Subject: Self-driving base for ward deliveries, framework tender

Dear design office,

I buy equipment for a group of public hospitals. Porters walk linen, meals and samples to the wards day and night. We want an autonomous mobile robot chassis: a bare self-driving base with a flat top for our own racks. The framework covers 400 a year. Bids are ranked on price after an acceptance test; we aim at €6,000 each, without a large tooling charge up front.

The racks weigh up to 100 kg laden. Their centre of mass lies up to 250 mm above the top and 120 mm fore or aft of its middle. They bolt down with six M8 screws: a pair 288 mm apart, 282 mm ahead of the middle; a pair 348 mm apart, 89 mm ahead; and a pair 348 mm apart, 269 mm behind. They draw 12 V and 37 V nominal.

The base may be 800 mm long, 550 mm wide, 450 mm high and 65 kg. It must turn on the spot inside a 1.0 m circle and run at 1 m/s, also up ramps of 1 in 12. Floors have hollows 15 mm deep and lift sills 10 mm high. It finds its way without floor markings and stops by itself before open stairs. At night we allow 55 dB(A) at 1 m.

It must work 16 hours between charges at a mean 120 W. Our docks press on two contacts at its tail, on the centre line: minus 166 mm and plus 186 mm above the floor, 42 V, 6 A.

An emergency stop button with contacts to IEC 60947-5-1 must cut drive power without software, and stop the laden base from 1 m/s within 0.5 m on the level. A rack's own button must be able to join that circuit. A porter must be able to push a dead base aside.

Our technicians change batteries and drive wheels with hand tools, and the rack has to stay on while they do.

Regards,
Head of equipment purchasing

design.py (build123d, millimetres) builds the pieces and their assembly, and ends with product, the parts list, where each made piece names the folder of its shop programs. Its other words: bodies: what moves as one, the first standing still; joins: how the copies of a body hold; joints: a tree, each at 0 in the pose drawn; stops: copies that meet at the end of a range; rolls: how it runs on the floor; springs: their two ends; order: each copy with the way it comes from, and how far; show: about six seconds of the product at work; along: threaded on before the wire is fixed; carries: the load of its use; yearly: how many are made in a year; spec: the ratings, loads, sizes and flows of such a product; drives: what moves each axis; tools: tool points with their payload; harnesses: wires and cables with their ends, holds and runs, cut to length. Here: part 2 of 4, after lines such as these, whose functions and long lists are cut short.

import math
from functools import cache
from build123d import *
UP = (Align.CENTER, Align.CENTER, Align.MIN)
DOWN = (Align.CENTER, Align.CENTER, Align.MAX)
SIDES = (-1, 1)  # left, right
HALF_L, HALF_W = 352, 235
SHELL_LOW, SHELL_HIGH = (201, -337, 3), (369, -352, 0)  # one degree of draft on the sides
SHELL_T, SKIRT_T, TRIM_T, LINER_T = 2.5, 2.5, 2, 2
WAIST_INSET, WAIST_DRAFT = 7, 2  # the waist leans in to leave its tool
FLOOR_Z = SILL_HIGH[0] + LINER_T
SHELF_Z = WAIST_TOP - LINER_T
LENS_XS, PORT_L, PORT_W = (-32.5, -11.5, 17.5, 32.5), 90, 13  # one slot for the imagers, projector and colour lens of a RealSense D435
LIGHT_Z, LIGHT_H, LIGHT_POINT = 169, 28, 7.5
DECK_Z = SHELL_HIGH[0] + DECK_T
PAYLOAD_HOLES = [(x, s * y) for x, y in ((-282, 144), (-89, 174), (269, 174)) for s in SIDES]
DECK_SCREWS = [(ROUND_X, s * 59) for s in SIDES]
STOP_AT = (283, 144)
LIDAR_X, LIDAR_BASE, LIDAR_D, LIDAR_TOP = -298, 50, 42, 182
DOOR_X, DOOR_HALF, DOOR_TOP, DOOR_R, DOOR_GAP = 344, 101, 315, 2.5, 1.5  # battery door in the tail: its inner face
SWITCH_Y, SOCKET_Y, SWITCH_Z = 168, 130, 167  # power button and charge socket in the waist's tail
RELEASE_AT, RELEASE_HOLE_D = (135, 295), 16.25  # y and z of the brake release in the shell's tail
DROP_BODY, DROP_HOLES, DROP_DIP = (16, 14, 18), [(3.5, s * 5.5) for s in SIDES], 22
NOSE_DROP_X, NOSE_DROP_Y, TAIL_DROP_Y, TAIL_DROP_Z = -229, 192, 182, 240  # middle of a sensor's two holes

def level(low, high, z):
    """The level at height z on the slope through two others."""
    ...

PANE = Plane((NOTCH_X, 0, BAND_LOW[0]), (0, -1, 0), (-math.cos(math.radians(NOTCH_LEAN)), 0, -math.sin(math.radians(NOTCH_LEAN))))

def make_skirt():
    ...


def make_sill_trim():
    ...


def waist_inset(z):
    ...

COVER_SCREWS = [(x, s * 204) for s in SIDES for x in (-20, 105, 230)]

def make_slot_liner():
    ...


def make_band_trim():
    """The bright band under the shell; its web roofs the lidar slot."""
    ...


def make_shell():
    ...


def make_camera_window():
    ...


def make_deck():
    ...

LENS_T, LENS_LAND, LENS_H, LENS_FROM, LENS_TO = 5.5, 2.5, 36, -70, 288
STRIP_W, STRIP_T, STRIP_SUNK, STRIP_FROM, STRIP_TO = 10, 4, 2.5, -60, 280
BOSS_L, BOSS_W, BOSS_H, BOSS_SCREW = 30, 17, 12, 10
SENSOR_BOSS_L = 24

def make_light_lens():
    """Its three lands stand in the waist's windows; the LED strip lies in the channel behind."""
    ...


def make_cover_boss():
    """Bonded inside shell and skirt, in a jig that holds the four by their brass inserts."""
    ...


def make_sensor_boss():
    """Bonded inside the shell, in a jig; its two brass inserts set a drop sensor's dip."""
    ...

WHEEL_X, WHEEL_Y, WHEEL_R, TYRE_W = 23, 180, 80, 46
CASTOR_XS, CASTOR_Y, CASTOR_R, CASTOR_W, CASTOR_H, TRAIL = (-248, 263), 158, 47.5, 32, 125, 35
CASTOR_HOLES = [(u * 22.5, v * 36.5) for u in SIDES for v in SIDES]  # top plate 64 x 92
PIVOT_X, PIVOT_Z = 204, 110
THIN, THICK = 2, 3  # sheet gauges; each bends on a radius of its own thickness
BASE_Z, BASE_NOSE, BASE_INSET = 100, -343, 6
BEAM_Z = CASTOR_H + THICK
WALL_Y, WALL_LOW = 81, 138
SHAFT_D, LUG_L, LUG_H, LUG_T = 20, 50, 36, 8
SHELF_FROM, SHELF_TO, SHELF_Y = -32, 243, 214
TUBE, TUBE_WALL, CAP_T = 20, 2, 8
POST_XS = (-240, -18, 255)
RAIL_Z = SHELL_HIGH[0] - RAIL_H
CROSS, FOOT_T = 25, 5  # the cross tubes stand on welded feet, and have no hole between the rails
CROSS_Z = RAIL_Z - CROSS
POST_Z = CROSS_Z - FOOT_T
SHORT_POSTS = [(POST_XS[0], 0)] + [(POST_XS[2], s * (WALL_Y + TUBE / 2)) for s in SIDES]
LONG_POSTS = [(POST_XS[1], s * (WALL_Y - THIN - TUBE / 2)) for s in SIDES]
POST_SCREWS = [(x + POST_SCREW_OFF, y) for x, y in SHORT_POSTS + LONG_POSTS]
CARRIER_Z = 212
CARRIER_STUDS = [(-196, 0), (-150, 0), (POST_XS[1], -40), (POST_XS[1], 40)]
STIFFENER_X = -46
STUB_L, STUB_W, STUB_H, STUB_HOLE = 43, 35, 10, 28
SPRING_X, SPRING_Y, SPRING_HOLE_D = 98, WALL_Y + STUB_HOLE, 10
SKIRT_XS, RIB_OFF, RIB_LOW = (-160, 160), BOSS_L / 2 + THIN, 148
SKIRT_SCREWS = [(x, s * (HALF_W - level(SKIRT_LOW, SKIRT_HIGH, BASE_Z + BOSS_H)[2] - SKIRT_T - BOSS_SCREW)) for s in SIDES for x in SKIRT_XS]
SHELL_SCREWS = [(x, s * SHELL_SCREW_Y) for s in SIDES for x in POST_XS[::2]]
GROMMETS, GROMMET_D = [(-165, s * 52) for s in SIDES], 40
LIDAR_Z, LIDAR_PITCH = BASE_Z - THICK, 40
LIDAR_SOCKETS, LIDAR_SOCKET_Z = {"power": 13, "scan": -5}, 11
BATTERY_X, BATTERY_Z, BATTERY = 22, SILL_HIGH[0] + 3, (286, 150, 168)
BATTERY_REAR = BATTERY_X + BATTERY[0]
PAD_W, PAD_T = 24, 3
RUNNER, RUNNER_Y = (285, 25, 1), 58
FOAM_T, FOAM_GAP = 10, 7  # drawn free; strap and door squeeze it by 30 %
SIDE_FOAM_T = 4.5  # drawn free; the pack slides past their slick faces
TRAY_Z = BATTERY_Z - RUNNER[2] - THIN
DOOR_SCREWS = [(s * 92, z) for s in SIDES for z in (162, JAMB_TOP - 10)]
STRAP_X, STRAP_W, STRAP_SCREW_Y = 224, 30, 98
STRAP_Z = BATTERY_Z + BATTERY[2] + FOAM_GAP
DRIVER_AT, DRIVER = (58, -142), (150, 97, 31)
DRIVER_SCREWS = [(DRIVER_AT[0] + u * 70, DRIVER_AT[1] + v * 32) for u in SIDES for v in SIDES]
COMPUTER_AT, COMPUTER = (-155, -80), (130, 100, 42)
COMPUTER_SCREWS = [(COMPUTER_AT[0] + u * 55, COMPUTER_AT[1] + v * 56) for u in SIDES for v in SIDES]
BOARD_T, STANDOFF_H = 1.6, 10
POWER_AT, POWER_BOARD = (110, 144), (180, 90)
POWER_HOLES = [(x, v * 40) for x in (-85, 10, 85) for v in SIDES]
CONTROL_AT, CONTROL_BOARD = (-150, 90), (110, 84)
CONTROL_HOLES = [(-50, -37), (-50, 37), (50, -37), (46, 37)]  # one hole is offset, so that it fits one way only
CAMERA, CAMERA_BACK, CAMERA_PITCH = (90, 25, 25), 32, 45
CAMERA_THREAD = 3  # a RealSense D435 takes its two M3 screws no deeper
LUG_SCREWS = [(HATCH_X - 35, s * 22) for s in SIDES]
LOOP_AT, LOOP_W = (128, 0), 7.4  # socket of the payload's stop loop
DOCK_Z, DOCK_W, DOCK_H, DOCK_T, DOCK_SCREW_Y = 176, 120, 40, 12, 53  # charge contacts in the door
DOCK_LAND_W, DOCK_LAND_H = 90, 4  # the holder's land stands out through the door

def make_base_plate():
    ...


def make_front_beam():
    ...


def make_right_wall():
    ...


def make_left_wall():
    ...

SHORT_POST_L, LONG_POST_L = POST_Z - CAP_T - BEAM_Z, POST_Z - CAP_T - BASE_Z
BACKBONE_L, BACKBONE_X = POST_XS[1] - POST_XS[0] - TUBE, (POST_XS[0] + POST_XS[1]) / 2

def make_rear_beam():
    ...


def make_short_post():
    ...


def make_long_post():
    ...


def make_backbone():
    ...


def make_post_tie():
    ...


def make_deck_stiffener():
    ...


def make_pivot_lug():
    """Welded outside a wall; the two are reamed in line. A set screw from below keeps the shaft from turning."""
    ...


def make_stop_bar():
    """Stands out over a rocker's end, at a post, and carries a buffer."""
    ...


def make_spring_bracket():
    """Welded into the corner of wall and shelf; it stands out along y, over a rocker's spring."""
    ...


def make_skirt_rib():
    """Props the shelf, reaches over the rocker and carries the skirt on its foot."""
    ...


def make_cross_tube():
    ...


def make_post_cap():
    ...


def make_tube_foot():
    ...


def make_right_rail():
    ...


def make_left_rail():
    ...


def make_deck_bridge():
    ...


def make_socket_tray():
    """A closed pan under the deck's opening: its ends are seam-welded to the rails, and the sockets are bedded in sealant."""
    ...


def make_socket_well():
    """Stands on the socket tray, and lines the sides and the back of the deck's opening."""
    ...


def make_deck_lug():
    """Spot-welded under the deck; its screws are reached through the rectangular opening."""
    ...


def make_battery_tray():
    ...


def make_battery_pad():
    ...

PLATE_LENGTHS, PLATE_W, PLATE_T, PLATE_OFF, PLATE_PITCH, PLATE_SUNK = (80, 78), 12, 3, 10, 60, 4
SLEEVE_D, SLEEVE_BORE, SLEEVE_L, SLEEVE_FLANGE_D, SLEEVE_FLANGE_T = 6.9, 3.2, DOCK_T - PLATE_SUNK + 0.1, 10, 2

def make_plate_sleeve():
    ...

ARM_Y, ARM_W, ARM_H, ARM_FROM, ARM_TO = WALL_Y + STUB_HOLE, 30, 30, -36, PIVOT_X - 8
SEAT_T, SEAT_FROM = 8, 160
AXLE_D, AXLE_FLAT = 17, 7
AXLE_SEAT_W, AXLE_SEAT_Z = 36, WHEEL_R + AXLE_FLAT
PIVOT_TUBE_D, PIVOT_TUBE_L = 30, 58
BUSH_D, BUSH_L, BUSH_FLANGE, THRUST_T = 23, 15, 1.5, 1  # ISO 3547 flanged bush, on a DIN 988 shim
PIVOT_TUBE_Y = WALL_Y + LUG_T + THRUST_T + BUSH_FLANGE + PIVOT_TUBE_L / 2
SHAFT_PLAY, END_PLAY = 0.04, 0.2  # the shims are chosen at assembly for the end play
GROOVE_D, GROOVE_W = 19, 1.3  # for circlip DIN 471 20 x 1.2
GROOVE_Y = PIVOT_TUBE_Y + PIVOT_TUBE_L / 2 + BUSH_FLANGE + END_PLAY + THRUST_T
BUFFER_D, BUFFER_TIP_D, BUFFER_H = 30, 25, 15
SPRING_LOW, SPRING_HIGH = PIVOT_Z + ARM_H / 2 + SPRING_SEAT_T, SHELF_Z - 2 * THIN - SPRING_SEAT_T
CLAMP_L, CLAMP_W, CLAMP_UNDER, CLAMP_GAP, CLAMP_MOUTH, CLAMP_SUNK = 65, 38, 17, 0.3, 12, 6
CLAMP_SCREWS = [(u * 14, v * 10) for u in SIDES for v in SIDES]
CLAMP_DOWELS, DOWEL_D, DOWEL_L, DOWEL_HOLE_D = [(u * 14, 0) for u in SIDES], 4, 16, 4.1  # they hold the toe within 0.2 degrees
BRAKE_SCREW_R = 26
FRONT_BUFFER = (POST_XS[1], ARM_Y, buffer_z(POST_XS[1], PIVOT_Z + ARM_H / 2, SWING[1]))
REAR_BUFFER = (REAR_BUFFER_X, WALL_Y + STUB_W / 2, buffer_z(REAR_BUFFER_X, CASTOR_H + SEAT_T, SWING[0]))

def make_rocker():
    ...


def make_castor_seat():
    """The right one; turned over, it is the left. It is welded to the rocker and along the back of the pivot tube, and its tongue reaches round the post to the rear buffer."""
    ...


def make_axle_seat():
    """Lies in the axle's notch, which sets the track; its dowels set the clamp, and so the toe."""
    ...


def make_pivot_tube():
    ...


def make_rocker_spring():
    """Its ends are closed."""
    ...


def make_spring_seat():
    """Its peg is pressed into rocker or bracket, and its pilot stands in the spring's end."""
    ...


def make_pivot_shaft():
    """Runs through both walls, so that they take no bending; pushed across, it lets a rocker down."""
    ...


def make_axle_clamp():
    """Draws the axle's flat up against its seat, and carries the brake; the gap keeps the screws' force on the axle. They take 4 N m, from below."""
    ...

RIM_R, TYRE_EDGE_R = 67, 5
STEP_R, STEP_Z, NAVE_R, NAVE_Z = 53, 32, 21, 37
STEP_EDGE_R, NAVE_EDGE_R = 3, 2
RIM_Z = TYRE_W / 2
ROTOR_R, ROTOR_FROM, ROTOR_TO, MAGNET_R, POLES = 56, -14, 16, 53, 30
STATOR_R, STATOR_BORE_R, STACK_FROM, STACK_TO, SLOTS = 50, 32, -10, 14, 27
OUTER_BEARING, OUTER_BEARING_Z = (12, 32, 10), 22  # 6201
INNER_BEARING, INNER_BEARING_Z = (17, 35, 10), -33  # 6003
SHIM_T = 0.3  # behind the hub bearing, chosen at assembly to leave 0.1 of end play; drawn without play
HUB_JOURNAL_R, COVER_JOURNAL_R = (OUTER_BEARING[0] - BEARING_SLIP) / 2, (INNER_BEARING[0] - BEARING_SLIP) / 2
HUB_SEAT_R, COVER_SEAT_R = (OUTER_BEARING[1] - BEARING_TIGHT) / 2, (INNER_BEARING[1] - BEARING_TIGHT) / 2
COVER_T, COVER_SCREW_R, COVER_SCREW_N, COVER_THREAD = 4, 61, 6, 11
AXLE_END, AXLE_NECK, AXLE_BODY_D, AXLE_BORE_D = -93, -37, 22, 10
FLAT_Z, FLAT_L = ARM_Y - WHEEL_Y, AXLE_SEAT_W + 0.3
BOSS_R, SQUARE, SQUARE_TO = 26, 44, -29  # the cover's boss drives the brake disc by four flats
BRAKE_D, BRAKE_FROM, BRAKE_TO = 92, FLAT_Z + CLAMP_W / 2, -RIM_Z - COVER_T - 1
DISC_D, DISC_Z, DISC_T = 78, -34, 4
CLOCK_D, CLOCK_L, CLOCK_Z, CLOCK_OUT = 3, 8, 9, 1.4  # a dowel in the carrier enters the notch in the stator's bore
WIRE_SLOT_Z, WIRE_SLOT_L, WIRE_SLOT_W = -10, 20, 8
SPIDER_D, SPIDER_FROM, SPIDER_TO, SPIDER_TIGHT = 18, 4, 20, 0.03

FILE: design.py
KEY_W, KEY_L, KEY_Z, KEY_SUNK, KEY_ROOM = 6, 14, 13, 3.5, 2.8  # DIN 6885
HALL_Z, HALL_IN, HALL_OUT, HALL_HALF = -16, 13, 54, 70
HALL_SCREWS = [(28.5 * math.cos(math.radians(a)), 28.5 * math.sin(math.radians(a))) for a in (35, 145)]
ENCODER_R, ENCODER_W, HALL_PADS_R = 23, 4, 16
ENCODER_SEAT_R, ENCODER_SUNK = ENCODER_R + ENCODER_W / 2 + 0.05, 1.5  # a recess in the cover, turned with the bearing seat, centres the ring
LATCH_ANGLES = [90 + k * 3 * 360 / SLOTS for k in (-1, 0, 1)]  # Hall latches lie in the mouths of every third slot, 120 electrical degrees apart, facing the magnets
LATCH_R, LATCH_BODY, LEG_PITCH = 49.1, (1.5, 4.1, 3), 1.27
# Half sections as (radius, z): the outside from the axis outward, then the inside back to the axis
HUB_OUTSIDE = [(NAVE_R, NAVE_Z), (NAVE_R, STEP_Z), (STEP_R, STEP_Z), (STEP_R, RIM_Z), (RIM_R, RIM_Z), (RIM_R, -RIM_Z)]
HUB_BLENDS = {(NAVE_R, NAVE_Z): NAVE_EDGE_R, (STEP_R, STEP_Z): STEP_EDGE_R}
HUB_BORE = [(ROTOR_R + 0.5, -RIM_Z), (ROTOR_R, 0.5 - RIM_Z), (ROTOR_R, ROTOR_TO), (MAGNET_R + 0.5, ROTOR_TO), (49, OUTER_BEARING_Z)]
HUB_DISH = [(47, OUTER_BEARING_Z), (43, 26), (26, 26), (22, OUTER_BEARING_Z)]  # left as cast
HUB_SEAT = [(16.5, OUTER_BEARING_Z), (HUB_SEAT_R, OUTER_BEARING_Z + 0.5), (HUB_SEAT_R, STEP_Z + SHIM_T), (13, STEP_Z + SHIM_T), (13, STEP_Z + 1.5)]
COVER_OUTSIDE = [(BOSS_R - 1, INNER_BEARING_Z - 2), (BOSS_R, INNER_BEARING_Z - 1), (BOSS_R, -RIM_Z - COVER_T), (RIM_R - 0.5, -RIM_Z - COVER_T), (RIM_R, 0.5 - RIM_Z - COVER_T), (RIM_R, -RIM_Z)]
COVER_SPIGOT = [(ROTOR_R - 0.04, -RIM_Z), (ROTOR_R - 0.04, 2 - RIM_Z), (ROTOR_R - 0.5, 2.5 - RIM_Z)]
COVER_INSIDE = [(53, 2.5 - RIM_Z), (52, ENCODER_SUNK - RIM_Z), (ENCODER_SEAT_R + 0.3, ENCODER_SUNK - RIM_Z), (ENCODER_SEAT_R, ENCODER_SUNK - 0.3 - RIM_Z), (ENCODER_SEAT_R, -RIM_Z),
                (18, -RIM_Z), (COVER_SEAT_R, -0.5 - RIM_Z), (COVER_SEAT_R, INNER_BEARING_Z), (15, INNER_BEARING_Z), (15, INNER_BEARING_Z - 2)]
AXLE_INBOARD = [(AXLE_D / 2 - 0.8, AXLE_END), (AXLE_D / 2 - 0.015, AXLE_END + 0.8), (AXLE_D / 2 - 0.015, AXLE_NECK), (COVER_JOURNAL_R, AXLE_NECK + 1),
                (COVER_JOURNAL_R, -RIM_Z), (AXLE_BODY_D / 2, -RIM_Z)]
AXLE_OUTBOARD = [(HUB_JOURNAL_R - 0.5, STEP_Z), (HUB_JOURNAL_R, STEP_Z - 0.5), (HUB_JOURNAL_R, OUTER_BEARING_Z),
                 (SPIDER_D / 2 - 0.5, OUTER_BEARING_Z), ((SPIDER_D + SPIDER_TIGHT) / 2, OUTER_BEARING_Z - 1),
                 ((SPIDER_D + SPIDER_TIGHT) / 2, SPIDER_FROM), (AXLE_BODY_D / 2, SPIDER_FROM)]
SPIDER_NOSE = [(14, SPIDER_TO), (15, SPIDER_TO - 1), (15, STACK_TO + 2), (STATOR_BORE_R + 1.5, STACK_TO + 2)]
SPIDER_SEAT = [(STATOR_BORE_R - 0.5, STACK_FROM), (STATOR_BORE_R - 0.03, STACK_FROM + 0.5), (STATOR_BORE_R - 0.03, STACK_TO), (STATOR_BORE_R + 1.5, STACK_TO)]
SPIDER_INSIDE = [(25, STACK_FROM), (25, SPIDER_FROM), (SPIDER_D / 2 + 0.6, SPIDER_FROM), (SPIDER_D / 2, SPIDER_FROM + 0.6), (SPIDER_D / 2, SPIDER_TO)]


def make_hub():
    with BuildPart() as hub:
        with BuildSketch(Plane.XZ) as half:
            Polygon((0, NAVE_Z), *HUB_OUTSIDE, *HUB_BORE, *HUB_DISH, *HUB_SEAT, (0, HUB_SEAT[-1][1]), align=None)
            for corner, r in HUB_BLENDS.items():
                fillet(half.vertices().sort_by_distance(corner)[0], r)
        revolve(axis=Axis.Z)
        with Locations((0, 0, -RIM_Z)), PolarLocations(COVER_SCREW_R, COVER_SCREW_N):
            Hole(4 / 2, COVER_THREAD)  # M4
            Hole(3.3 / 2, COVER_THREAD + 3)
    return hub.part


def make_tyre():
    with BuildPart() as tyre:
        Cylinder(WHEEL_R, TYRE_W)
        fillet(tyre.edges().filter_by(GeomType.CIRCLE), TYRE_EDGE_R)
        Hole(RIM_R)
    return tyre.part


def make_hub_cover():
    """Bedded on the hub in flange sealant."""
    with BuildPart() as cover:
        with BuildSketch(Plane.XZ):
            Polygon(*COVER_OUTSIDE, *COVER_SPIGOT, *COVER_INSIDE, align=None)
        revolve(axis=Axis.Z)
        with Locations((0, 0, SQUARE_TO)), PolarLocations(SQUARE / 2, 4):
            Box(BOSS_R, 2 * BOSS_R, 10, align=(Align.MIN, Align.CENTER, Align.MAX), mode=Mode.SUBTRACT)
        with Locations(Location((0, 0, -RIM_Z - COVER_T), (180, 0, 0))), PolarLocations(COVER_SCREW_R, COVER_SCREW_N):
            CounterSinkHole(4.5 / 2, 9 / 2, counter_sink_angle=90)
    return cover.part


def make_axle():
    with BuildPart() as axle:
        with BuildSketch(Plane.XZ):
            Polygon((0, AXLE_END), *AXLE_INBOARD, *AXLE_OUTBOARD[::-1], (0, STEP_Z), align=None)
        revolve(axis=Axis.Z)
        with Locations((0, 0, AXLE_END)):  # the leads run through here
            Hole(AXLE_BORE_D / 2, WIRE_SLOT_Z - AXLE_END)
        with BuildSketch(Plane.XZ):
            with Locations((0, WIRE_SLOT_Z)):
                SlotOverall(WIRE_SLOT_L, WIRE_SLOT_W, rotation=90)
        extrude(amount=AXLE_BODY_D, both=True, mode=Mode.SUBTRACT)
        with BuildSketch(Plane.XZ.offset(KEY_SUNK - SPIDER_D / 2)):
            with Locations((0, KEY_Z)):
                SlotOverall(KEY_L, KEY_W, rotation=90)
        extrude(amount=-KEY_W, mode=Mode.SUBTRACT)
        with Locations((0, AXLE_FLAT, FLAT_Z)):
            Box(AXLE_D, AXLE_D, FLAT_L, align=(Align.CENTER, Align.MIN, Align.CENTER), mode=Mode.SUBTRACT)
    return axle.part


def make_stator_carrier():
    with BuildPart() as carrier:
        with BuildSketch(Plane.XZ):
            Polygon(*SPIDER_NOSE, *SPIDER_SEAT[::-1], *SPIDER_INSIDE, align=None)
        revolve(axis=Axis.Z)
        Box(SPIDER_D / 2 + KEY_ROOM, KEY_W, SPIDER_TO, align=(Align.MIN, Align.CENTER, Align.MIN), mode=Mode.SUBTRACT)
        with Locations(*[(y, -x, STACK_FROM) for x, y in HALL_SCREWS]):  # it is fitted a quarter turn on
            Hole(3 / 2, 8)  # M3
            Hole(2.5 / 2, 10)
        with Locations(Plane((-STATOR_BORE_R, 0, CLOCK_Z), z_dir=(-1, 0, 0))):
            Hole((CLOCK_D - 0.02) / 2, CLOCK_L)
    return carrier.part


def make_hall_board():
    with BuildPart() as board:
        with BuildSketch(Plane.XZ.rotated((0, 0, 90 - HALL_HALF))):
            with Locations((HALL_IN, 0)):
                Rectangle(HALL_OUT - HALL_IN, BOARD_T, align=(Align.MIN, Align.MIN))
        revolve(axis=Axis.Z, revolution_arc=2 * HALL_HALF)
        with Locations(*HALL_SCREWS):
            Hole(3.2 / 2)
        with Locations(*[Rot(0, 0, angle) * Pos(LATCH_R, 0) for angle in LATCH_ANGLES]), GridLocations(0, LEG_PITCH, 1, 3):
            Hole(0.75 / 2)
    return board.part


def plain_board(size, holes):
    with BuildPart(mode=Mode.PRIVATE) as board:
        with BuildSketch():
            RectangleRounded(*size, 3)
        extrude(amount=BOARD_T)
        with Locations(*holes):
            Hole(3.2 / 2)
    return board.part


def make_power_board():
    return plain_board(POWER_BOARD, POWER_HOLES)


def make_control_board():
    return plain_board(CONTROL_BOARD, CONTROL_HOLES)


# ---------------------------------------------------------------- bought units
def make_stator():
    with BuildPart() as stator:
        with BuildSketch(Plane.XY.offset(STACK_FROM)):
            Circle(STATOR_R)
            Circle(STATOR_BORE_R, mode=Mode.SUBTRACT)
            with PolarLocations(0.001, SLOTS, 90):
                Polygon((36, -2), (47.5, -3.35), (48.5, -1), (51, -1), (51, 1), (48.5, 1), (47.5, 3.35), (36, 2), align=None, mode=Mode.SUBTRACT)
            with Locations((0, -STATOR_BORE_R)):
                Rectangle(CLOCK_D + 0.05, 2 * CLOCK_OUT + 0.4, mode=Mode.SUBTRACT)
        extrude(amount=STACK_TO - STACK_FROM)
        with Locations(*[Rot(0, 0, angle) * Pos(LATCH_R - LATCH_BODY[0] / 2, 0, STACK_FROM) for angle in LATCH_ANGLES]):
            Box(2 * LATCH_BODY[0], LATCH_BODY[1] + 0.1, LATCH_BODY[2] + 1, align=(Align.MIN, Align.CENTER, Align.MIN), mode=Mode.SUBTRACT)
    return stator.part


def make_hall_latch():
    with BuildPart() as latch:
        Box(*LATCH_BODY, align=UP)
        with GridLocations(0, LEG_PITCH, 1, 3):
            Box(0.4, 0.4, 9.5, align=DOWN)
    return latch.part


def make_brake_body():
    """Magnet, springs, armature and end plate; the springs grip the disc unless the coil has current."""
    with BuildPart() as body:
        with Locations((0, 0, BRAKE_FROM)):
            Cylinder(BRAKE_D / 2, BRAKE_TO - BRAKE_FROM, align=UP)
        chamfer(body.edges().filter_by(GeomType.CIRCLE), 0.5)
        with Locations((0, 0, BRAKE_TO)):
            CounterBoreHole(AXLE_D / 2 + 0.05, BOSS_R + 1.5, BRAKE_TO - DISC_Z + 2.5)
        with Locations((0, 0, DISC_Z + DISC_T / 2)):
            Cylinder(DISC_D / 2 + 1, DISC_T + 0.3, mode=Mode.SUBTRACT)
        with Locations((0, 0, BRAKE_FROM)), GridLocations(2 * BRAKE_SCREW_R, 0, 2, 1):
            Hole(5 / 2, 11)  # M5
    return body.part


def make_brake_disc():
    with BuildPart() as disc:
        with BuildSketch(Plane.XY.offset(DISC_Z)):
            Circle(DISC_D / 2)
            RectangleRounded(SQUARE + 0.2, SQUARE + 0.2, 8, mode=Mode.SUBTRACT)
        extrude(amount=DISC_T)
    return disc.part


def make_winding():
    with BuildPart() as winding:
        with Locations((0, 0, (STACK_FROM + STACK_TO) / 2)), PolarLocations(42, SLOTS, -90):
            Box(10, 8, STACK_TO - STACK_FROM + 8)
            Box(10, 4.5, STACK_TO - STACK_FROM, mode=Mode.SUBTRACT)
        with BuildSketch(Plane.XY.offset(STACK_FROM)):  # the links from coil to coil
            Circle(38)
            Circle(34, mode=Mode.SUBTRACT)
        extrude(amount=-4.5)
    return winding.part


def make_rotor():
    with BuildPart() as rotor:
        with BuildSketch(Plane.XY.offset(ROTOR_FROM)):
            Circle(ROTOR_R - 0.03)
            Circle(MAGNET_R, mode=Mode.SUBTRACT)
            with PolarLocations(STATOR_R + 2.1, POLES):
                Rectangle(3, 9.6)
        extrude(amount=ROTOR_TO - ROTOR_FROM)
    return rotor.part


def ring(bore, outside, width, align=UP):
    with BuildPart(mode=Mode.PRIVATE) as part:
        Cylinder(outside / 2, width, align=align)
        Hole(bore / 2)
    return part.part


def bearing(bore, outside, width):
    """Inner and outer ring."""
    between = bore + 0.32 * (outside - bore)
    return ring(bore, between, width), ring(between + 0.2, outside, width)


def make_bush():
    with BuildPart() as bush:
        Cylinder(PIVOT_TUBE_D / 2, BUSH_FLANGE, align=UP)
        Cylinder(BUSH_D / 2, BUSH_L, align=DOWN)
        Hole(SHAFT_D / 2)
    return bush.part


def make_buffer_stud():
    with BuildPart() as stud:
        Cylinder(8 / 2, 20, align=UP)
        Cylinder(BUFFER_D / 2 - 1, 2, align=DOWN)
    return stud.part


def make_buffer():
    with BuildPart() as buffer:
        Cone(BUFFER_TIP_D / 2, BUFFER_D / 2, BUFFER_H, align=DOWN)
        Cylinder(BUFFER_D / 2 - 1, 2, align=DOWN, mode=Mode.SUBTRACT)
    return buffer.part


def make_castor_plate():
    with BuildPart() as plate:
        with BuildSketch():
            RectangleRounded(64, 92, 7)
            with Locations(*CASTOR_HOLES):
                Circle(9 / 2, mode=Mode.SUBTRACT)
        extrude(amount=-3)
        Cylinder(29, 7.3, align=DOWN)  # upper ball race
        Cylinder(6, 15, align=DOWN)  # king pin, riveted under the fork
        with Locations((0, 0, -14.6)):
            Cylinder(10, 3, align=DOWN)
    return plate.part


FORK_HALF, FORK_T, CROWN_R = 21.5, 2.5, 31
CASTOR_AXLE = Location((TRAIL, 0, CASTOR_R - CASTOR_H), (90, 0, 0))


def make_castor_fork():
    low = CASTOR_R - CASTOR_H - 9
    with BuildPart() as fork:
        for wall, mode in ((0, Mode.ADD), (FORK_T, Mode.SUBTRACT)):  # pressed round the crown, flat at the legs
            with BuildSketch(Plane.XY.offset(-12 - wall)):
                with Locations((-8, 0)):
                    Circle(CROWN_R - 5 - wall)
                Rectangle(TRAIL + 10 + wall, 2 * (FORK_HALF - wall), align=(Align.MIN, Align.CENTER))
            extrude(amount=-CASTOR_H, mode=mode)
        with BuildSketch(Plane.XZ) as leg:
            Polygon((8, low), (TRAIL + 10, low), (TRAIL + 10, -31), (CROWN_R - 2, -12), (-35, -12), (-35, -18), align=None)
            fillet(leg.vertices().group_by(Axis.Y)[0], 4)
        extrude(amount=CROWN_R, both=True, mode=Mode.INTERSECT)
        with Locations((0, 0, -12)):  # lower ball race
            Cone(CROWN_R, CROWN_R - 2, 4.6, align=UP)
        Hole(6.1)
        with Locations(CASTOR_AXLE):
            Cylinder(11 / 2, 62)
        ends = fork.edges().sort_by(Axis.Y)
        fillet([ends[0], ends[-1]], 1)
    return fork.part


def make_castor_wheel():
    with BuildPart() as wheel:
        with Locations(CASTOR_AXLE):
            Cylinder(CASTOR_R, CASTOR_W)
            fillet(wheel.edges().filter_by(GeomType.CIRCLE), 12)
            Cylinder(10, 2 * (FORK_HALF - FORK_T) - 0.4)
            Hole(11.2 / 2)
    return wheel.part


def make_lidar():
    with BuildPart() as lidar:
        with BuildSketch():
            RectangleRounded(LIDAR_BASE, LIDAR_BASE, 3)
        extrude(amount=FLOOR_Z - 1 - LIDAR_Z)
        Cylinder(LIDAR_D / 2, LIDAR_TOP - LIDAR_Z, align=UP)
        fillet(lidar.edges().sort_by(Axis.Z)[-1], 1)
        with GridLocations(LIDAR_PITCH, LIDAR_PITCH, 2, 2):
            Hole(3 / 2, 6)
        with Locations(Plane.YZ.offset(LIDAR_BASE / 2)), Locations(*[(y, LIDAR_SOCKET_Z) for y in LIDAR_SOCKETS.values()]):  # M8 sockets
            Hole(8 / 2, 2.5)
    return lidar.part


def make_camera():
    with BuildPart() as camera:
        with BuildSketch():
            RectangleRounded(*CAMERA[:2], 6)
        extrude(amount=CAMERA[2])
        with Locations(*[(x, 0, CAMERA[2]) for x in LENS_XS]):  # lenses and projector
            Hole(4.5, 1)
        with Locations((CAMERA[0] / 2, 0, CAMERA[2] / 2)):  # USB-C receptacle
            Box(13, 2.6, 8.4, mode=Mode.SUBTRACT)
        with GridLocations(CAMERA_PITCH, 0, 2, 1):
            Hole(3 / 2, CAMERA_THREAD + 0.5)
    return camera.part


def make_drop_sensor():
    """It looks along z."""
    with BuildPart() as sensor:
        Box(*DROP_BODY)
        with Locations(Plane.YZ), Locations(*DROP_HOLES):
            Hole(3.2 / 2)
        with Locations(*[(s * 4, -2.5, DROP_BODY[2] / 2) for s in SIDES]):  # emitter and receiver
            Hole(2.5, 0.5)
        with Locations((0, DROP_BODY[1] / 2, 0)):  # JST GH socket
            Box(5.2, 5, 4.4, mode=Mode.SUBTRACT)
    return sensor.part


BATTERY_SOCKETS = {"power": (20, 148, 16, 8.5), "data": (-40, 148, 10.4, 6)}  # in its rear face: y, height, size of the mouth


def make_battery():
    with BuildPart() as battery:
        Box(*BATTERY, align=(Align.MIN, Align.CENTER, Align.MIN))
        fillet(battery.edges().filter_by(Axis.Z), 6)
        chamfer(battery.faces().sort_by(Axis.Z)[0].edges(), 2)
        chamfer(battery.faces().sort_by(Axis.Z)[-1].edges(), 4)
        with Locations(Plane.YZ.offset(BATTERY[0])), Locations((0, 100)):  # sunk handle
            Box(100, 50, 22, align=DOWN, mode=Mode.SUBTRACT)
            Box(100, 14, 6, align=DOWN)
        for y, z, w, h in BATTERY_SOCKETS.values():
            with Locations((BATTERY[0], y, z)):
                Box(5, w, h, mode=Mode.SUBTRACT)
    return battery.part


DRIVER_SOCKETS = {"power": (-52, 22, 8.5, 16), "can": (-52, -22, 6, 10.4), "left phases": (-20, 20, 6, 14), "left feedback": (-20, -16, 5, 18.2),
                  "right phases": (14, 20, 6, 14), "right feedback": (14, -16, 5, 18.2)}  # x, y, size of the mouth


def make_driver():
    with BuildPart() as driver:
        Box(*DRIVER[:2], 4, align=UP)
        Box(DRIVER[0] - 22, *DRIVER[1:], align=UP)
        with Locations(*[(x - DRIVER_AT[0], y - DRIVER_AT[1]) for x, y in DRIVER_SCREWS]):
            Hole(4.5 / 2)
        for x, y, a, b in DRIVER_SOCKETS.values():
            with Locations((x, y, DRIVER[2])):
                Box(a, b, 5, mode=Mode.SUBTRACT)
        with Locations((44, 0, DRIVER[2])), GridLocations(6, 0, 5, 1):  # vents
            Box(2.5, 70, 4, mode=Mode.SUBTRACT)
    return driver.part


COMPUTER_PORT_Z = 16
COMPUTER_SOCKETS = {"lan": (35, 50, 14, 5, 13.4), "usb": (-65, -30, 24, 13, 6), "power": (65, 30, 13, 9, 11.4), "serial": (-20, 50, 13, 13, 11.4),
                    "aerial 1": (-30, -50, 8, 6, 6), "aerial 2": (30, -50, 8, 6, 6)}  # x, y, size of the pocket


def make_computer():
    with BuildPart() as computer:
        Box(*COMPUTER, align=UP)
        Box(COMPUTER[0], COMPUTER[1] + 24, 4, align=UP)
        with Locations((0, 0, COMPUTER[2])), GridLocations(0, 8, 1, 11):  # fins
            Box(COMPUTER[0], 5, 16, mode=Mode.SUBTRACT)
        with Locations(*[(x - COMPUTER_AT[0], y - COMPUTER_AT[1]) for x, y in COMPUTER_SCREWS]):
            Hole(4.5 / 2)
        for x, y, *size in COMPUTER_SOCKETS.values():
            with Locations((x, y, COMPUTER_PORT_Z)):
                Box(*size, mode=Mode.SUBTRACT)
    return computer.part


def block(length, width, height):
    with BuildPart(mode=Mode.PRIVATE) as part:
        Box(length, width, height, align=UP)
    return part.part


STOP_TRAVEL, STOP_RISE, STOP_DEEP = 2.5, 21, 28


def make_stop_body():
    with BuildPart() as body:
        Cylinder(24 / 2, 4.5, align=UP)
        fillet(body.edges().sort_by(Axis.Z)[-1], 1)
        Cylinder(16 / 2, 10, align=DOWN)
        with Locations((0, 0, 4.5)):
            Hole(20.3 / 2, STOP_TRAVEL + 1)
    return body.part


def make_stop_head():
    with BuildPart() as head:
        with BuildSketch(Plane.XZ) as half:
            Polygon((0, 3.5), (10, 3.5), (10, 7.2), (11.5, 7.2), (11.5, 11), (14, 14.5), (14, STOP_RISE), (0, STOP_RISE), align=None)
            for corner, r in (((14, STOP_RISE), 3), ((14, 14.5), 3), ((11.5, 11), 3), ((11.5, 7.2), 1)):
                fillet(half.vertices().sort_by_distance(corner)[0], r)
        revolve(axis=Axis.Z)
    return head.part


def make_stop_contacts():
    with BuildPart() as contacts:
        with Locations((0, 0, -10)):
            Box(18, 18, STOP_DEEP - 10, align=DOWN)
        with Locations((0, 0, -STOP_DEEP)):  # JST XH socket
            Box(12.7, 6, 5, mode=Mode.SUBTRACT)
    return contacts.part


def make_panel_switch():
    with BuildPart() as button:
        Cylinder(18 / 2, 1.8, align=UP)
        Cylinder(12 / 2, 2.2, align=UP)
        Cylinder(16 / 2, 22, align=DOWN)
        with Locations((0, 0, -22)), GridLocations(7, 0, 2, 1):
            Box(0.5, 2.8, 5, align=DOWN)
    return button.part


CHARGE_PINS = [Vector(3.8, 0).rotate(Axis.Z, angle) for angle in (210, 330, 90)]  # GX16-3: plus, minus, and the inhibit pin, which the charger's plug joins to minus


def make_charge_socket():
    with BuildPart() as socket:
        Cylinder(19 / 2, 2.5, align=UP)
        Cylinder(16 / 2, 14, align=DOWN)
        Hole(13.2 / 2, 8)
        with Locations((0, 0, -10)), Locations(*CHARGE_PINS):  # pins and solder cups
            Cylinder(1, 18)
    return socket.part


def payload_socket(width):
    with BuildPart(mode=Mode.PRIVATE) as socket:
        with Locations((0, 0, -6)):
            Box(9.6, width, 24, align=UP)
        Box(9.6, width + 4, 1.5, align=UP)
        with Locations((0, 0, -THIN)):  # barbs
            Box(4, width + 1.4, 1.5, align=DOWN)
        with Locations((0, 0, 18)), GridLocations(4.2, 4.2, 2, int(width / 4.2)):
            Box(3.6, 3.6, 18, mode=Mode.SUBTRACT)
    return socket.part


LOOP_SOCKET_H, LOOP_CATCH, LOOP_CATCH_H = 4, 0.6, 1.5  # the plug's latch hooks under the catch
LOOP_SIDE = LOOP_W / 2 + 1


def make_loop_socket():
    with BuildPart() as socket:
        Box(LOOP_W, LOOP_W, 10, align=DOWN)
        Box(2 * LOOP_SIDE, LOOP_W + 4, LOOP_SOCKET_H, align=UP)
        with BuildSketch(Plane.XZ), Locations((LOOP_SIDE, LOOP_SOCKET_H)):
            Polygon((0, 0), (0, -LOOP_CATCH_H), (LOOP_CATCH, -LOOP_CATCH_H), align=None)
        extrude(amount=1.5, both=True)
        with Locations((0, 0, -THIN)):  # barbs
            Box(4, LOOP_W + 1.4, 1.5, align=DOWN)
        with Locations((0, 0, LOOP_SOCKET_H)):
            Box(5.8, 5.8, 6, align=DOWN, mode=Mode.SUBTRACT)
    return socket.part


def make_loop_plug():
    with BuildPart() as plug:
        Box(6.9, 6.9, 8, align=UP)
        Box(5.7, 5.7, 6, align=DOWN)
        with BuildSketch(Plane.XZ), Locations((LOOP_SIDE + LOOP_CATCH + 0.1, -LOOP_CATCH_H)):  # latch
            Polygon((-LOOP_CATCH, 0), (0, -1.5), (0.8, -1.5), (0.8, 9.5), (-3, 9.5), (-3, 8), (0, 8), (0, 0), align=None)
        extrude(amount=1.5, both=True)
    return plug.part


def make_grommet():
    with BuildPart() as grommet:
        Cylinder(GROMMET_D / 2, THICK, align=DOWN)
        with Locations((0, 0, 1), (0, 0, -THICK - 1)):
            Cylinder(GROMMET_D / 2 + 3, 2)
        Hole(GROMMET_D / 2 - 4)
    return grommet.part


def make_lead_sleeve():
    """Seals the axle's bore and grips the motor lead; the bore squeezes its wall by 15 %."""
    with BuildPart() as sleeve:
        Cylinder((AXLE_BORE_D + 0.5) / 2, 8, align=UP)
        Cone(4.6, 6, 4, align=DOWN)
        Hole(7.2 / 2)
    return sleeve.part


def make_tie_mount():
    with BuildPart() as mount:
        Box(19, 19, 1.5, align=UP)
        Box(10, 8, 4.5, align=UP)
        with Locations((0, 0, 1.5)):
            Box(5, 8, 1.7, align=UP, mode=Mode.SUBTRACT)
    return mount.part


# ---------------------------------------------------------------- standard parts
def cap_screw(d, length):
    head, key = {3: (5.5, 2.5), 4: (7, 3), 5: (8.5, 4), 6: (10, 5), 8: (13, 6)}[d]
    with BuildPart(mode=Mode.PRIVATE) as screw:
        Cylinder(head / 2, d, align=UP)
        Cylinder(d / 2, length, align=DOWN)
        with BuildSketch(Plane.XY.offset(d)):
            RegularPolygon(key / 2, 6, major_radius=False)
        extrude(amount=-0.55 * d, mode=Mode.SUBTRACT)
    return screw.part


def sunk_screw(d, length):
    with BuildPart(mode=Mode.PRIVATE) as screw:
        Cone(d / 2, 1.12 * d, 0.62 * d, align=DOWN)
        Cylinder(d / 2, length, align=DOWN)
        with BuildSketch():
            RegularPolygon({3: 2, 4: 2.5}[d] / 2, 6, major_radius=False)
        extrude(amount=-0.44 * d, mode=Mode.SUBTRACT)
    return screw.part


def make_button_screw():
    with BuildPart() as screw:
        with BuildSketch(Plane.XZ):
            with BuildLine():
                Polyline((1.25, 1.65), (0, 1.65), (0, -5), (1.5, -5), (1.5, 0), (2.85, 0), (2.85, 0.3))
                RadiusArc((1.25, 1.65), (2.85, 0.3), 3.5)
            make_face()
        revolve(axis=Axis.Z)
        with BuildSketch(Plane.XY.offset(1.65)):
            RegularPolygon(2 / 2, 6, major_radius=False)
        extrude(amount=-1, mode=Mode.SUBTRACT)
    return screw.part


def make_flange_screw():
    with BuildPart() as screw:
        with BuildSketch(Plane.XZ):
            with BuildLine():
                Polyline((1.6, 2.2), (0, 2.2), (0, -10), (2, -10), (2, 0), (4.7, 0), (4.7, 0.7), (3.6, 0.7))
                RadiusArc((1.6, 2.2), (3.6, 0.7), 4)
            make_face()
        revolve(axis=Axis.Z)
        with BuildSketch(Plane.XY.offset(2.2)):
            RegularPolygon(2.5 / 2, 6, major_radius=False)
        extrude(amount=-1.4, mode=Mode.SUBTRACT)
    return screw.part


def make_set_screw():
    with BuildPart() as screw:
        Cylinder(5 / 2, 8, align=DOWN)
        chamfer(screw.edges().sort_by(Axis.Z)[0], 0.6)
        with BuildSketch():
            RegularPolygon(2.5 / 2, 6, major_radius=False)
        extrude(amount=-3, mode=Mode.SUBTRACT)
    return screw.part


def make_circlip():
    with BuildPart() as clip:
        with BuildSketch():
            with Locations((0, 0.5)):
                Circle(11.6)
            with Locations((-3.9, -10.7), (3.9, -10.7)):  # lugs for the pliers
                Circle(2)
                Circle(1, mode=Mode.SUBTRACT)
            Circle(GROOVE_D / 2, mode=Mode.SUBTRACT)
            Rectangle(3.6, SHAFT_D, align=(Align.CENTER, Align.MAX), mode=Mode.SUBTRACT)
        extrude(amount=1.2)
    return clip.part


def make_weld_stud():
    with BuildPart() as stud:
        Cylinder(5.5 / 2, 1, align=UP)
        Cylinder(4 / 2, 10, align=UP)
    return stud.part


def make_weld_nut():
    with BuildPart() as nut:
        add(hex_nut(8, 14, 6.5))
        add(ring(8, 10.5, 0.9, DOWN))
    return nut.part


def make_flange_nut():
    with BuildPart() as nut:
        add(hex_nut(4, 7, 4.6))
        add(ring(4, 10, 1))
    return nut.part


def hex_nut(d, flats, height):
    with BuildPart(mode=Mode.PRIVATE) as nut:
        with BuildSketch():
            RegularPolygon(flats / 2, 6, major_radius=False)
        extrude(amount=height)
        Hole(d / 2)
    return nut.part


def clinch_nut(d, shank, body, height):
    with BuildPart(mode=Mode.PRIVATE) as nut:
        Cylinder(body / 2, height, align=UP)
        Cylinder(shank / 2, 0.9, align=DOWN)
        Hole(d / 2)
    return nut.part


def pillar(d, flats, height, stud, depth):
    with BuildPart(mode=Mode.PRIVATE) as part:
        with BuildSketch():
            RegularPolygon(flats / 2, 6, major_radius=False, rotation=30)
        extrude(amount=height)
        Cylinder(d / 2, stud, align=DOWN)
        with Locations((0, 0, height)):
            Hole(d / 2, depth)
    return part.part


# ---------------------------------------------------------------- places
X, Y, Z = (1, 0, 0), (0, 1, 0), (0, 0, 1)
BACK_X, BACK_Y, BACK_Z = (-1, 0, 0), (0, -1, 0), (0, 0, -1)


def facing(point, way):
    return Plane(point, z_dir=way).location


def on_top(spots, z):
    return [Pos(x, y, z) for x, y in spots]


def under(spots, z):
    return [Location((x, y, z), (180, 0, 0)) for x, y in spots]


def shifted(at, spots):
    return [(at[0] + x, at[1] + y) for x, y in spots]


def on_tail(y):
    return Plane((HALF_L - WAIST_INSET - waist_inset(SWITCH_Z), y, SWITCH_Z), Y, (1, 0, math.tan(math.radians(WAIST_DRAFT)))).location


def on_shell_tail(y, z):
    return Plane((HALF_L - level(SHELL_LOW, SHELL_HIGH, z)[2], y, z), Y, (SHELL_HIGH[0] - SHELL_LOW[0], 0, -SHELL_LOW[2])).location


MOTORS = [Plane((WHEEL_X, s * WHEEL_Y, WHEEL_R), (-s, 0, 0), (0, s, 0)).location for s in SIDES]  # the flat looks up
MODULES = [Pos(0, s * ARM_Y, 0) for s in SIDES]
CLAMPS = [Location((WHEEL_X, s * ARM_Y, WHEEL_R), (0, 0, 90 - 90 * s)) for s in SIDES]
PIVOTS = [facing((PIVOT_X, s * PIVOT_TUBE_Y, PIVOT_Z), Y) for s in SIDES]
STOP_BARS = [Location((x, s * y, z), (0, 0, turn)) * Pos(-STUB_HOLE, 0) for s in SIDES for (x, y, z), turn in ((REAR_BUFFER, 0), (FRONT_BUFFER, 90 * s))]
# Each drop sensor's station, with y up and z out of the robot, and the side of x on which its boss stands
DROP_STATIONS = [(Plane((NOSE_DROP_X, s * NOSE_DROP_Y, SHELL_LOW[0] + SHELL_T + BOSS_W / 2), BACK_Y, BACK_X).location, s) for s in SIDES]
DROP_STATIONS += [(on_shell_tail(s * TAIL_DROP_Y, TAIL_DROP_Z) * Pos(0, 0, -SHELL_T - SENSOR_BOSS_L / 2), -s) for s in SIDES]
DROP_SENSORS = [place * Rot(DROP_DIP, 0, 0) * Pos(0, -DROP_HOLES[0][0]) for place, _ in DROP_STATIONS]
DROP_SCREWS = [place * facing((-side * DROP_BODY[0] / 2, *hole), (-side, 0, 0)) for place, (_, side) in zip(DROP_SENSORS, DROP_STATIONS) for hole in DROP_HOLES]
CASTOR_SPOTS = [(x, s * CASTOR_Y) for x in CASTOR_XS for s in SIDES]
CASTORS = [Location((x, y, CASTOR_H), (0, 0, 180 * (x < 0))) for x, y in CASTOR_SPOTS]
CASTOR_SCREWS = [spot for at in CASTOR_SPOTS for spot in shifted(at, CASTOR_HOLES)]
LENSES = [Plane((0, s * (HALF_W - WAIST_INSET - waist_inset(LIGHT_Z) - LINER_T), LIGHT_Z), X, (0, s, math.tan(math.radians(WAIST_DRAFT)))).location for s in SIDES]
BOSSES = [Plane((x, y, z), (math.copysign(1, y) * way, 0, 0), (0, 0, way)).location for spots, z, way in ((SKIRT_SCREWS, BASE_Z, -1), (SHELL_SCREWS, CROSS_Z, 1)) for x, y in spots]
DOCK = Plane((DOOR_X + DOCK_LAND_H, 0, DOCK_Z), Y, X).location
PLATES = [DOCK * Pos(0, s * PLATE_OFF, PLATE_T - PLATE_SUNK) for s in SIDES]

TERMINAL_Z, TERMINAL_T, SPRING_WASHER_T = -PLATE_SUNK - SLEEVE_L - SLEEVE_FLANGE_T, 0.8, 0.8  # a ring terminal lies on the right sleeve of each plate
PLATE_WASHERS = [DOCK * facing((u * PLATE_PITCH / 2, s * PLATE_OFF, TERMINAL_Z - TERMINAL_T * (u > 0)), BACK_Z) for s in SIDES for u in SIDES]
RELEASE = on_shell_tail(*RELEASE_AT)
STOP = Pos(*STOP_AT, DECK_Z)
AERIAL_Z = 285
AERIALS = [Plane((x, SHELL_T + level(SHELL_LOW, SHELL_HIGH, AERIAL_Z)[2] - HALF_W, AERIAL_Z), X, (0, SHELL_HIGH[0] - SHELL_LOW[0], SHELL_LOW[2])).location for x in (-200, -110)]
BOARD_SCREWS = [(shifted(POWER_AT, POWER_HOLES), SHELF_Z - THIN), (shifted(CONTROL_AT, CONTROL_HOLES), CARRIER_Z)]
PLATFORM_Z = CARRIER_Z + THIN
POST_BACK, POST_Y, LOOM_Y = POST_XS[1] + TUBE / 2, LONG_POSTS[1][1], 21
TIE_MOUNTS = {  # what it sticks to, where, the face's normal, and the way the cable runs
    **{name: ("Base plate-1", (x, LOOM_Y, BASE_Z), Z, X) for name, x in (("front", -140), ("bay", -70))},
    **{name: ("Short post-3", (POST_XS[2], SHORT_POSTS[2][1] + TUBE / 2, z), Y, X) for name, z in (("tail", 238), ("pack", 270), ("stop", 293))},
    "pack data": ("Short post-2", (POST_XS[2], SHORT_POSTS[1][1] - TUBE / 2, 270), BACK_Y, X),
    **{f"{hand} {name}": ("Base plate-1", (-58, s * y, BASE_Z - THICK), BACK_Z, X) for hand, s in zip(("left", "right"), SIDES) for name, y in (("under", 52), ("brake", 73))},
    "left foot": ("Base plate-1", (-70, -48, BASE_Z), Z, X), "right foot": ("Base plate-1", (-70, 48, BASE_Z), Z, X),
    **{f"{name} rise": ("Post tie-1", (POST_BACK, y, CARRIER_Z - TUBE / 2), X, Z) for name, y in (("left", -48), ("sensor", LOOM_Y), ("right", 48))},
    **{name: ("Long post-1", (POST_BACK, -POST_Y, z), X, Y) for name, z in (("supply left", 253), ("left top", 273), ("right top", 293))},
    "supply right": ("Long post-2", (POST_BACK, POST_Y, 253), X, Y),
    "sensors": ("Carrier-1", (-80, 20, PLATFORM_Z), Z, X),
    **{f"trunk {name}": ("Carrier-1", (-44, y, PLATFORM_Z), Z, Y) for name, y in (("right", 112), ("middle", -15), ("left", -115))},
    "payload supply": ("Socket tray-1", (168, 70, RAIL_Z), BACK_Z, Y), "payload data": ("Socket tray-1", (75, -12, RAIL_Z), BACK_Z, X),
    **{f"pack {name}": ("Socket tray-1", (x, 100, RAIL_Z), BACK_Z, X) for name, x in (("fore", 100), ("aft", 172))},
    "loop": ("Socket tray-1", (LOOP_AT[0], 70, RAIL_Z), BACK_Z, Y),
    "tube": ("Cross tube-2", (POST_XS[1], 10, CROSS_Z), BACK_Z, X)}

if __name__ == "__main__":
    m3x5, m3x6, m4x10, m4x12, weld_stud, flange_nut = make_button_screw(), cap_screw(3, 6), cap_screw(4, 10), cap_screw(4, 12), make_weld_stud(), make_flange_nut()
    m6x10, m6x25, m8x16, flange_screw, sunk_m4, sunk_m3 = cap_screw(6, 10), cap_screw(6, 25), cap_screw(8, 16), make_flange_screw(), sunk_screw(4, 12), sunk_screw(3, 20)
    m3x20, m5x40, m6x16, set_screw = cap_screw(3, 20), cap_screw(5, 40), cap_screw(6, 16), make_set_screw()
    seat_dowel, stator_dowel = Cylinder(DOWEL_D / 2, DOWEL_L, align=UP), Cylinder(CLOCK_D / 2, CLOCK_L, align=UP)
    weld_nut, clinch_m4, clinch_m6, nut_m3, panel_nut = make_weld_nut(), clinch_nut(4, 5.4, 7.9, 2), clinch_nut(6, 8.7, 11, 4), hex_nut(3, 5.5, 2.4), hex_nut(16, 19, 3)
    standoff, insert, washer, circlip = ring(3, 4.2, STANDOFF_H), ring(4, 5, 8, DOWN), ring(4.3, 12, 1), make_circlip()
    hall_pillar, small_insert, spring_washer = pillar(3, 5.5, STACK_FROM - HALL_Z, 6, 4.5), ring(3, 4, 5.7, DOWN), ring(3.1, 6.2, SPRING_WASHER_T)
    short_post, long_post, post_cap, cross_tube, boss, pad = make_short_post(), make_long_post(), make_post_cap(), make_cross_tube(), make_cover_boss(), make_battery_pad()
    rocker, castor_seat, axle_seat, pivot_tube, bush, clamp = make_rocker(), make_castor_seat(), make_axle_seat(), make_pivot_tube(), make_bush(), make_axle_clamp()
    pivot_lug, stop_bar, skirt_rib, tube_foot, buffer, buffer_stud = make_pivot_lug(), make_stop_bar(), make_skirt_rib(), make_tube_foot(), make_buffer(), make_buffer_stud()
    spring_bracket, spring_seat, rocker_spring, sensor_boss, plate_sleeve = make_spring_bracket(), make_spring_seat(), make_rocker_spring(), make_sensor_boss(), make_plate_sleeve()
    foam, runner, panel_switch = block(20, 130, FOAM_T), block(*RUNNER), make_panel_switch()
    side_foam, shim, thrust_shim = block(20, 60, SIDE_FOAM_T), ring(22, 31.8, SHIM_T), ring(SHAFT_D + 0.1, 28, THRUST_T)
    brake_body, brake_disc, hall_latch = make_brake_body(), make_brake_disc(), make_hall_latch()
    hub, tyre, hub_cover, axle, stator_carrier, hall_board = make_hub(), make_tyre(), make_hub_cover(), make_axle(), make_stator_carrier(), make_hall_board()
    stator, winding, rotor, encoder_ring = make_stator(), make_winding(), make_rotor(), ring(2 * ENCODER_R - 4, 2 * ENCODER_R + 4, 3.7)
    key = extrude(SlotOverall(KEY_L, KEY_W), KEY_W)
    outer_bearing, inner_bearing = bearing(*OUTER_BEARING), bearing(*INNER_BEARING)
    castor_plate, castor_fork, castor_wheel = make_castor_plate(), make_castor_fork(), make_castor_wheel()
    lens, strip, aerial = make_light_lens(), block(STRIP_TO - STRIP_FROM, STRIP_W, STRIP_T), block(14, 48, 2)
    drop_sensor, grommet, tie_mount, lead_sleeve = make_drop_sensor(), make_grommet(), make_tie_mount(), make_lead_sleeve()
    assembly = Compound(children=[
        make_base_plate(),  # Base plate-1
        make_front_beam(),  # Front beam-1
        Location((POST_XS[2], 0, BEAM_Z - TUBE / 2), (0, 0, 90)) * make_rear_beam(),  # Rear beam-1
        make_left_wall(),  # Left wall-1
        make_right_wall(),  # Right wall-1
        *[Location((PIVOT_X, s * (WALL_Y + LUG_T / 2), PIVOT_Z), (90, 0, 0)) * pivot_lug for s in SIDES],  # Pivot lug
        *[place * stop_bar for place in STOP_BARS],  # Stop bar
        *[Location((SKIRT_XS[1], 0, 0), (0, 0, 90 - 90 * s)) * skirt_rib for s in SIDES],  # Skirt rib
        *[Location((SPRING_X, s * WALL_Y, SHELF_Z - THIN), (0, 0, 90 - 90 * s)) * spring_bracket for s in SIDES],  # Spring bracket
        make_battery_tray(),  # Battery tray-1
        *[Location((x, y, BEAM_Z + SHORT_POST_L / 2), (0, 90, 0)) * short_post for x, y in SHORT_POSTS],  # Short post
        *[Location((x, y, BASE_Z + LONG_POST_L / 2), (0, 90, 0)) * long_post for x, y in LONG_POSTS],  # Long post
        *[place * post_cap for place in on_top(SHORT_POSTS + LONG_POSTS, POST_Z)],  # Post cap
        Pos(BACKBONE_X, 0, CARRIER_Z - TUBE / 2) * make_backbone(),  # Backbone-1
        Location((POST_XS[1], 0, CARRIER_Z - TUBE / 2), (0, 0, 90)) * make_post_tie(),  # Post tie-1
        *[place * tube_foot for place in on_top(SHORT_POSTS + LONG_POSTS, CROSS_Z)],  # Tube foot
        *[Location((x, 0, CROSS_Z + CROSS / 2), (0, 0, 90)) * cross_tube for x in POST_XS],  # Cross tube
        make_left_rail(),  # Left rail-1
        make_right_rail(),  # Right rail-1
        make_deck_bridge(),  # Deck bridge-1
        Location((STIFFENER_X, 0, SHELL_HIGH[0] - TUBE / 2), (0, 0, 90)) * make_deck_stiffener(),  # Deck stiffener-1
        make_socket_tray(),  # Socket tray-1
        make_socket_well(),  # Socket well-1
        *[place * m6x16 for place in on_top(POST_SCREWS, CROSS_Z)],  # Post screw
        *[place * weld_nut for place in on_top(CASTOR_SCREWS[:8], BEAM_Z) + under(PAYLOAD_HOLES, SHELL_HIGH[0] - THIN)],  # Weld nut
        *[place * weld_stud for place in on_top(CARRIER_STUDS, CARRIER_Z)],  # Weld stud
        *[place * clinch_m6 for place in under([(STRAP_X, s * STRAP_SCREW_Y) for s in SIDES], SHELF_Z - THIN)],  # Clinch nut M6
        *[place * clinch_m4 for place in under(COVER_SCREWS + DRIVER_SCREWS, SHELF_Z - THIN) + under(COMPUTER_SCREWS, CARRIER_Z)],  # Clinch nut M4
        *[place * clinch_m4 for place in under(DECK_SCREWS, SHELL_HIGH[0] - THIN) + under(LUG_SCREWS, RAIL_Z)],  # Clinch nut M4
        *[facing((DOOR_X - THIN, y, z), BACK_X) * clinch_m4 for y, z in DOOR_SCREWS],  # Clinch nut M4
        *[place * standoff for spots, z in BOARD_SCREWS for place in on_top(spots, z)],  # Standoff
        *[place * grommet for place in on_top(GROMMETS, BASE_Z)],  # Grommet
        *[Plane(at, along, normal).location * tie_mount for _, at, normal, along in TIE_MOUNTS.values()],  # Tie mount

        *[place * castor_plate for place in CASTORS],  # Castor plate
        *[place * castor_fork for place in CASTORS],  # Castor fork
        *[place * castor_wheel for place in CASTORS],  # Castor wheel
        *[place * m8x16 for place in under(CASTOR_SCREWS, CASTOR_H - 3)],  # Castor screw

        facing((PIVOT_X, 0, PIVOT_Z), Y) * make_pivot_shaft(),  # Pivot shaft-1
        *[facing((PIVOT_X, s * (WALL_Y + LUG_T / 2), PIVOT_Z - (SHAFT_D - SHAFT_PLAY) / 2 - 8), BACK_Z) * set_screw for s in SIDES],  # Shaft screw
        *[facing((PIVOT_X, s * y, PIVOT_Z), (0, s, 0)) * thrust_shim for s in SIDES for y in (WALL_Y + LUG_T, GROOVE_Y - THRUST_T)],  # Thrust shim
        *[facing((PIVOT_X, s * GROOVE_Y, PIVOT_Z), (0, s, 0)) * circlip for s in SIDES],  # Circlip
        *[place * Pos(STUB_HOLE, 0) * buffer for place in STOP_BARS],  # Buffer
        *[place * Pos(STUB_HOLE, 0) * buffer_stud for place in STOP_BARS],  # Buffer stud
        *[facing((SPRING_X, s * SPRING_Y, z), way) * spring_seat for z, way in ((SPRING_LOW, Z), (SPRING_HIGH, BACK_Z)) for s in SIDES],  # Spring seat
        *[Pos(SPRING_X, s * SPRING_Y, SPRING_LOW) * rocker_spring for s in SIDES],  # Rocker spring
        *[place * rocker for place in MODULES],  # Rocker
        *[Location((0, s * ARM_Y, CASTOR_H + SEAT_T / 2), (90 - 90 * s, 0, 0)) * castor_seat for s in SIDES],  # Castor seat
        *[place * Pos(WHEEL_X, 0, AXLE_SEAT_Z) * axle_seat for place in MODULES],  # Axle seat
        *[place * Pos(WHEEL_X + x, y, AXLE_SEAT_Z + SEAT_T - DOWEL_L) * seat_dowel for place in MODULES for x, y in CLAMP_DOWELS],  # Seat dowel
        *[place * pivot_tube for place in PIVOTS],  # Pivot tube
        *[place * facing((0, 0, v * PIVOT_TUBE_L / 2), (0, 0, v)) * bush for place in PIVOTS for v in SIDES],  # Bush
        *[place * clamp for place in CLAMPS],  # Axle clamp
        *[place * spot * m6x25 for place in CLAMPS for spot in under(CLAMP_SCREWS, CLAMP_SUNK - CLAMP_UNDER)],  # Clamp screw
        *[place * facing((u * BRAKE_SCREW_R, CLAMP_SUNK - CLAMP_W / 2, 0), BACK_Y) * m5x40 for place in CLAMPS for u in SIDES],  # Brake screw
        *[place * brake_body for place in MOTORS],  # Brake body
        *[place * brake_disc for place in MOTORS],  # Brake disc

        *[place * axle for place in MOTORS],  # Axle
        *[place * Pos(0, 0, AXLE_END) * lead_sleeve for place in MOTORS],  # Lead sleeve
        *[place * Plane((0, SPIDER_D / 2 - KEY_SUNK, KEY_Z), Z, Y).location * key for place in MOTORS],  # Key
        *[place * Rot(0, 0, 90) * stator_carrier for place in MOTORS],  # Stator carrier
        *[place * stator for place in MOTORS],  # Motor stator
        *[place * winding for place in MOTORS],  # Motor winding
        *[place * facing((0, -STATOR_BORE_R - CLOCK_OUT, CLOCK_Z), Y) * stator_dowel for place in MOTORS],  # Stator dowel
        *[place * Rot(0, 0, angle) * Pos(LATCH_R, 0, STACK_FROM + 1) * hall_latch for place in MOTORS for angle in LATCH_ANGLES],  # Hall latch
        *[place * spot * hall_pillar for place in MOTORS for spot in under(HALL_SCREWS, STACK_FROM)],  # Hall pillar
        *[place * Location((0, 0, HALL_Z), (0, 180, 0)) * hall_board for place in MOTORS],  # Hall and encoder board
        *[place * spot * m3x5 for place in MOTORS for spot in under(HALL_SCREWS, HALL_Z - BOARD_T)],  # Hall screw
        *[place * Pos(0, 0, OUTER_BEARING_Z) * outer_bearing[0] for place in MOTORS],  # Hub bearing inner ring
        *[place * Pos(0, 0, OUTER_BEARING_Z) * outer_bearing[1] for place in MOTORS],  # Hub bearing outer ring
        *[place * Pos(0, 0, INNER_BEARING_Z) * inner_bearing[0] for place in MOTORS],  # Cover bearing inner ring
        *[place * Pos(0, 0, INNER_BEARING_Z) * inner_bearing[1] for place in MOTORS],  # Cover bearing outer ring
        *[place * Pos(0, 0, STEP_Z) * shim for place in MOTORS],  # Shim
        *[place * hub for place in MOTORS],  # Hub
        *[place * tyre for place in MOTORS],  # Tyre
        *[place * rotor for place in MOTORS],  # Motor rotor
        *[place * hub_cover for place in MOTORS],  # Hub cover
        *[place * Pos(0, 0, -RIM_Z) * encoder_ring for place in MOTORS],  # Encoder ring
        *[place * Rot(0, 0, 360 / COVER_SCREW_N * k) * facing((COVER_SCREW_R, 0, -RIM_Z - COVER_T), BACK_Z) * sunk_m4 for place in MOTORS for k in range(COVER_SCREW_N)],  # Hub screw

        make_skirt(),  # Skirt-1
        make_sill_trim(),  # Sill trim-1
        make_slot_liner(),  # Slot liner-1
        make_band_trim(),  # Band trim-1
        make_shell(),  # Shell-1
        PANE.location * make_camera_window(),  # Camera window-1
        *[place * lens for place in LENSES],  # Light lens
        *[place * Pos((STRIP_FROM + STRIP_TO) / 2, 0, STRIP_SUNK - LENS_T - STRIP_T) * strip for place in LENSES],  # LED strip
        *[place * boss for place in BOSSES],  # Cover boss
        *[place * insert for place in BOSSES],  # Insert
        *[place * flange_screw for place in under(SKIRT_SCREWS[::2], BASE_Z - THICK) + under(SKIRT_SCREWS[1::2], BASE_Z - THIN)],  # Skirt screw
        *[place * flange_screw for place in on_top(SHELL_SCREWS, CROSS_Z + TUBE_WALL)],  # Shell screw
        *[place * washer for place in on_top(COVER_SCREWS, SHELL_LOW[0] + SHELL_T)],  # Cover washer
        *[place * m4x12 for place in on_top(COVER_SCREWS, SHELL_LOW[0] + SHELL_T + 1)],  # Cover screw
        make_deck(),  # Deck-1
        make_deck_lug(),  # Deck lug-1
        *[place * sunk_m4 for place in on_top(DECK_SCREWS, DECK_Z)],  # Deck screw
        *[place * m4x10 for place in on_top(LUG_SCREWS, RAIL_Z + 2 * THIN)],  # Lug screw

        *[Pos(BATTERY_X + BATTERY[0] / 2, s * RUNNER_Y, TRAY_Z + THIN) * runner for s in SIDES],  # Battery runner
        Plane((BATTERY_REAR, 0, BATTERY_Z + 2 * THIN + PAD_W / 2), Z, X).location * pad,  # Battery pad-1
        Plane((STRAP_X, 0, STRAP_Z), X, BACK_Z).location * foam,  # Battery foam-1
        Plane((BATTERY_X - FOAM_GAP, 0, TRAY_Z + 19), Z, X).location * foam,  # Battery foam-2
        *[Plane((SHELF_TO - 95, s * (WALL_Y - THIN), SHELF_Z - 20), Z, (0, -s, 0)).location * side_foam for s in SIDES],  # Side foam
        Pos(BATTERY_X, 0, BATTERY_Z) * make_battery(),  # Battery-1
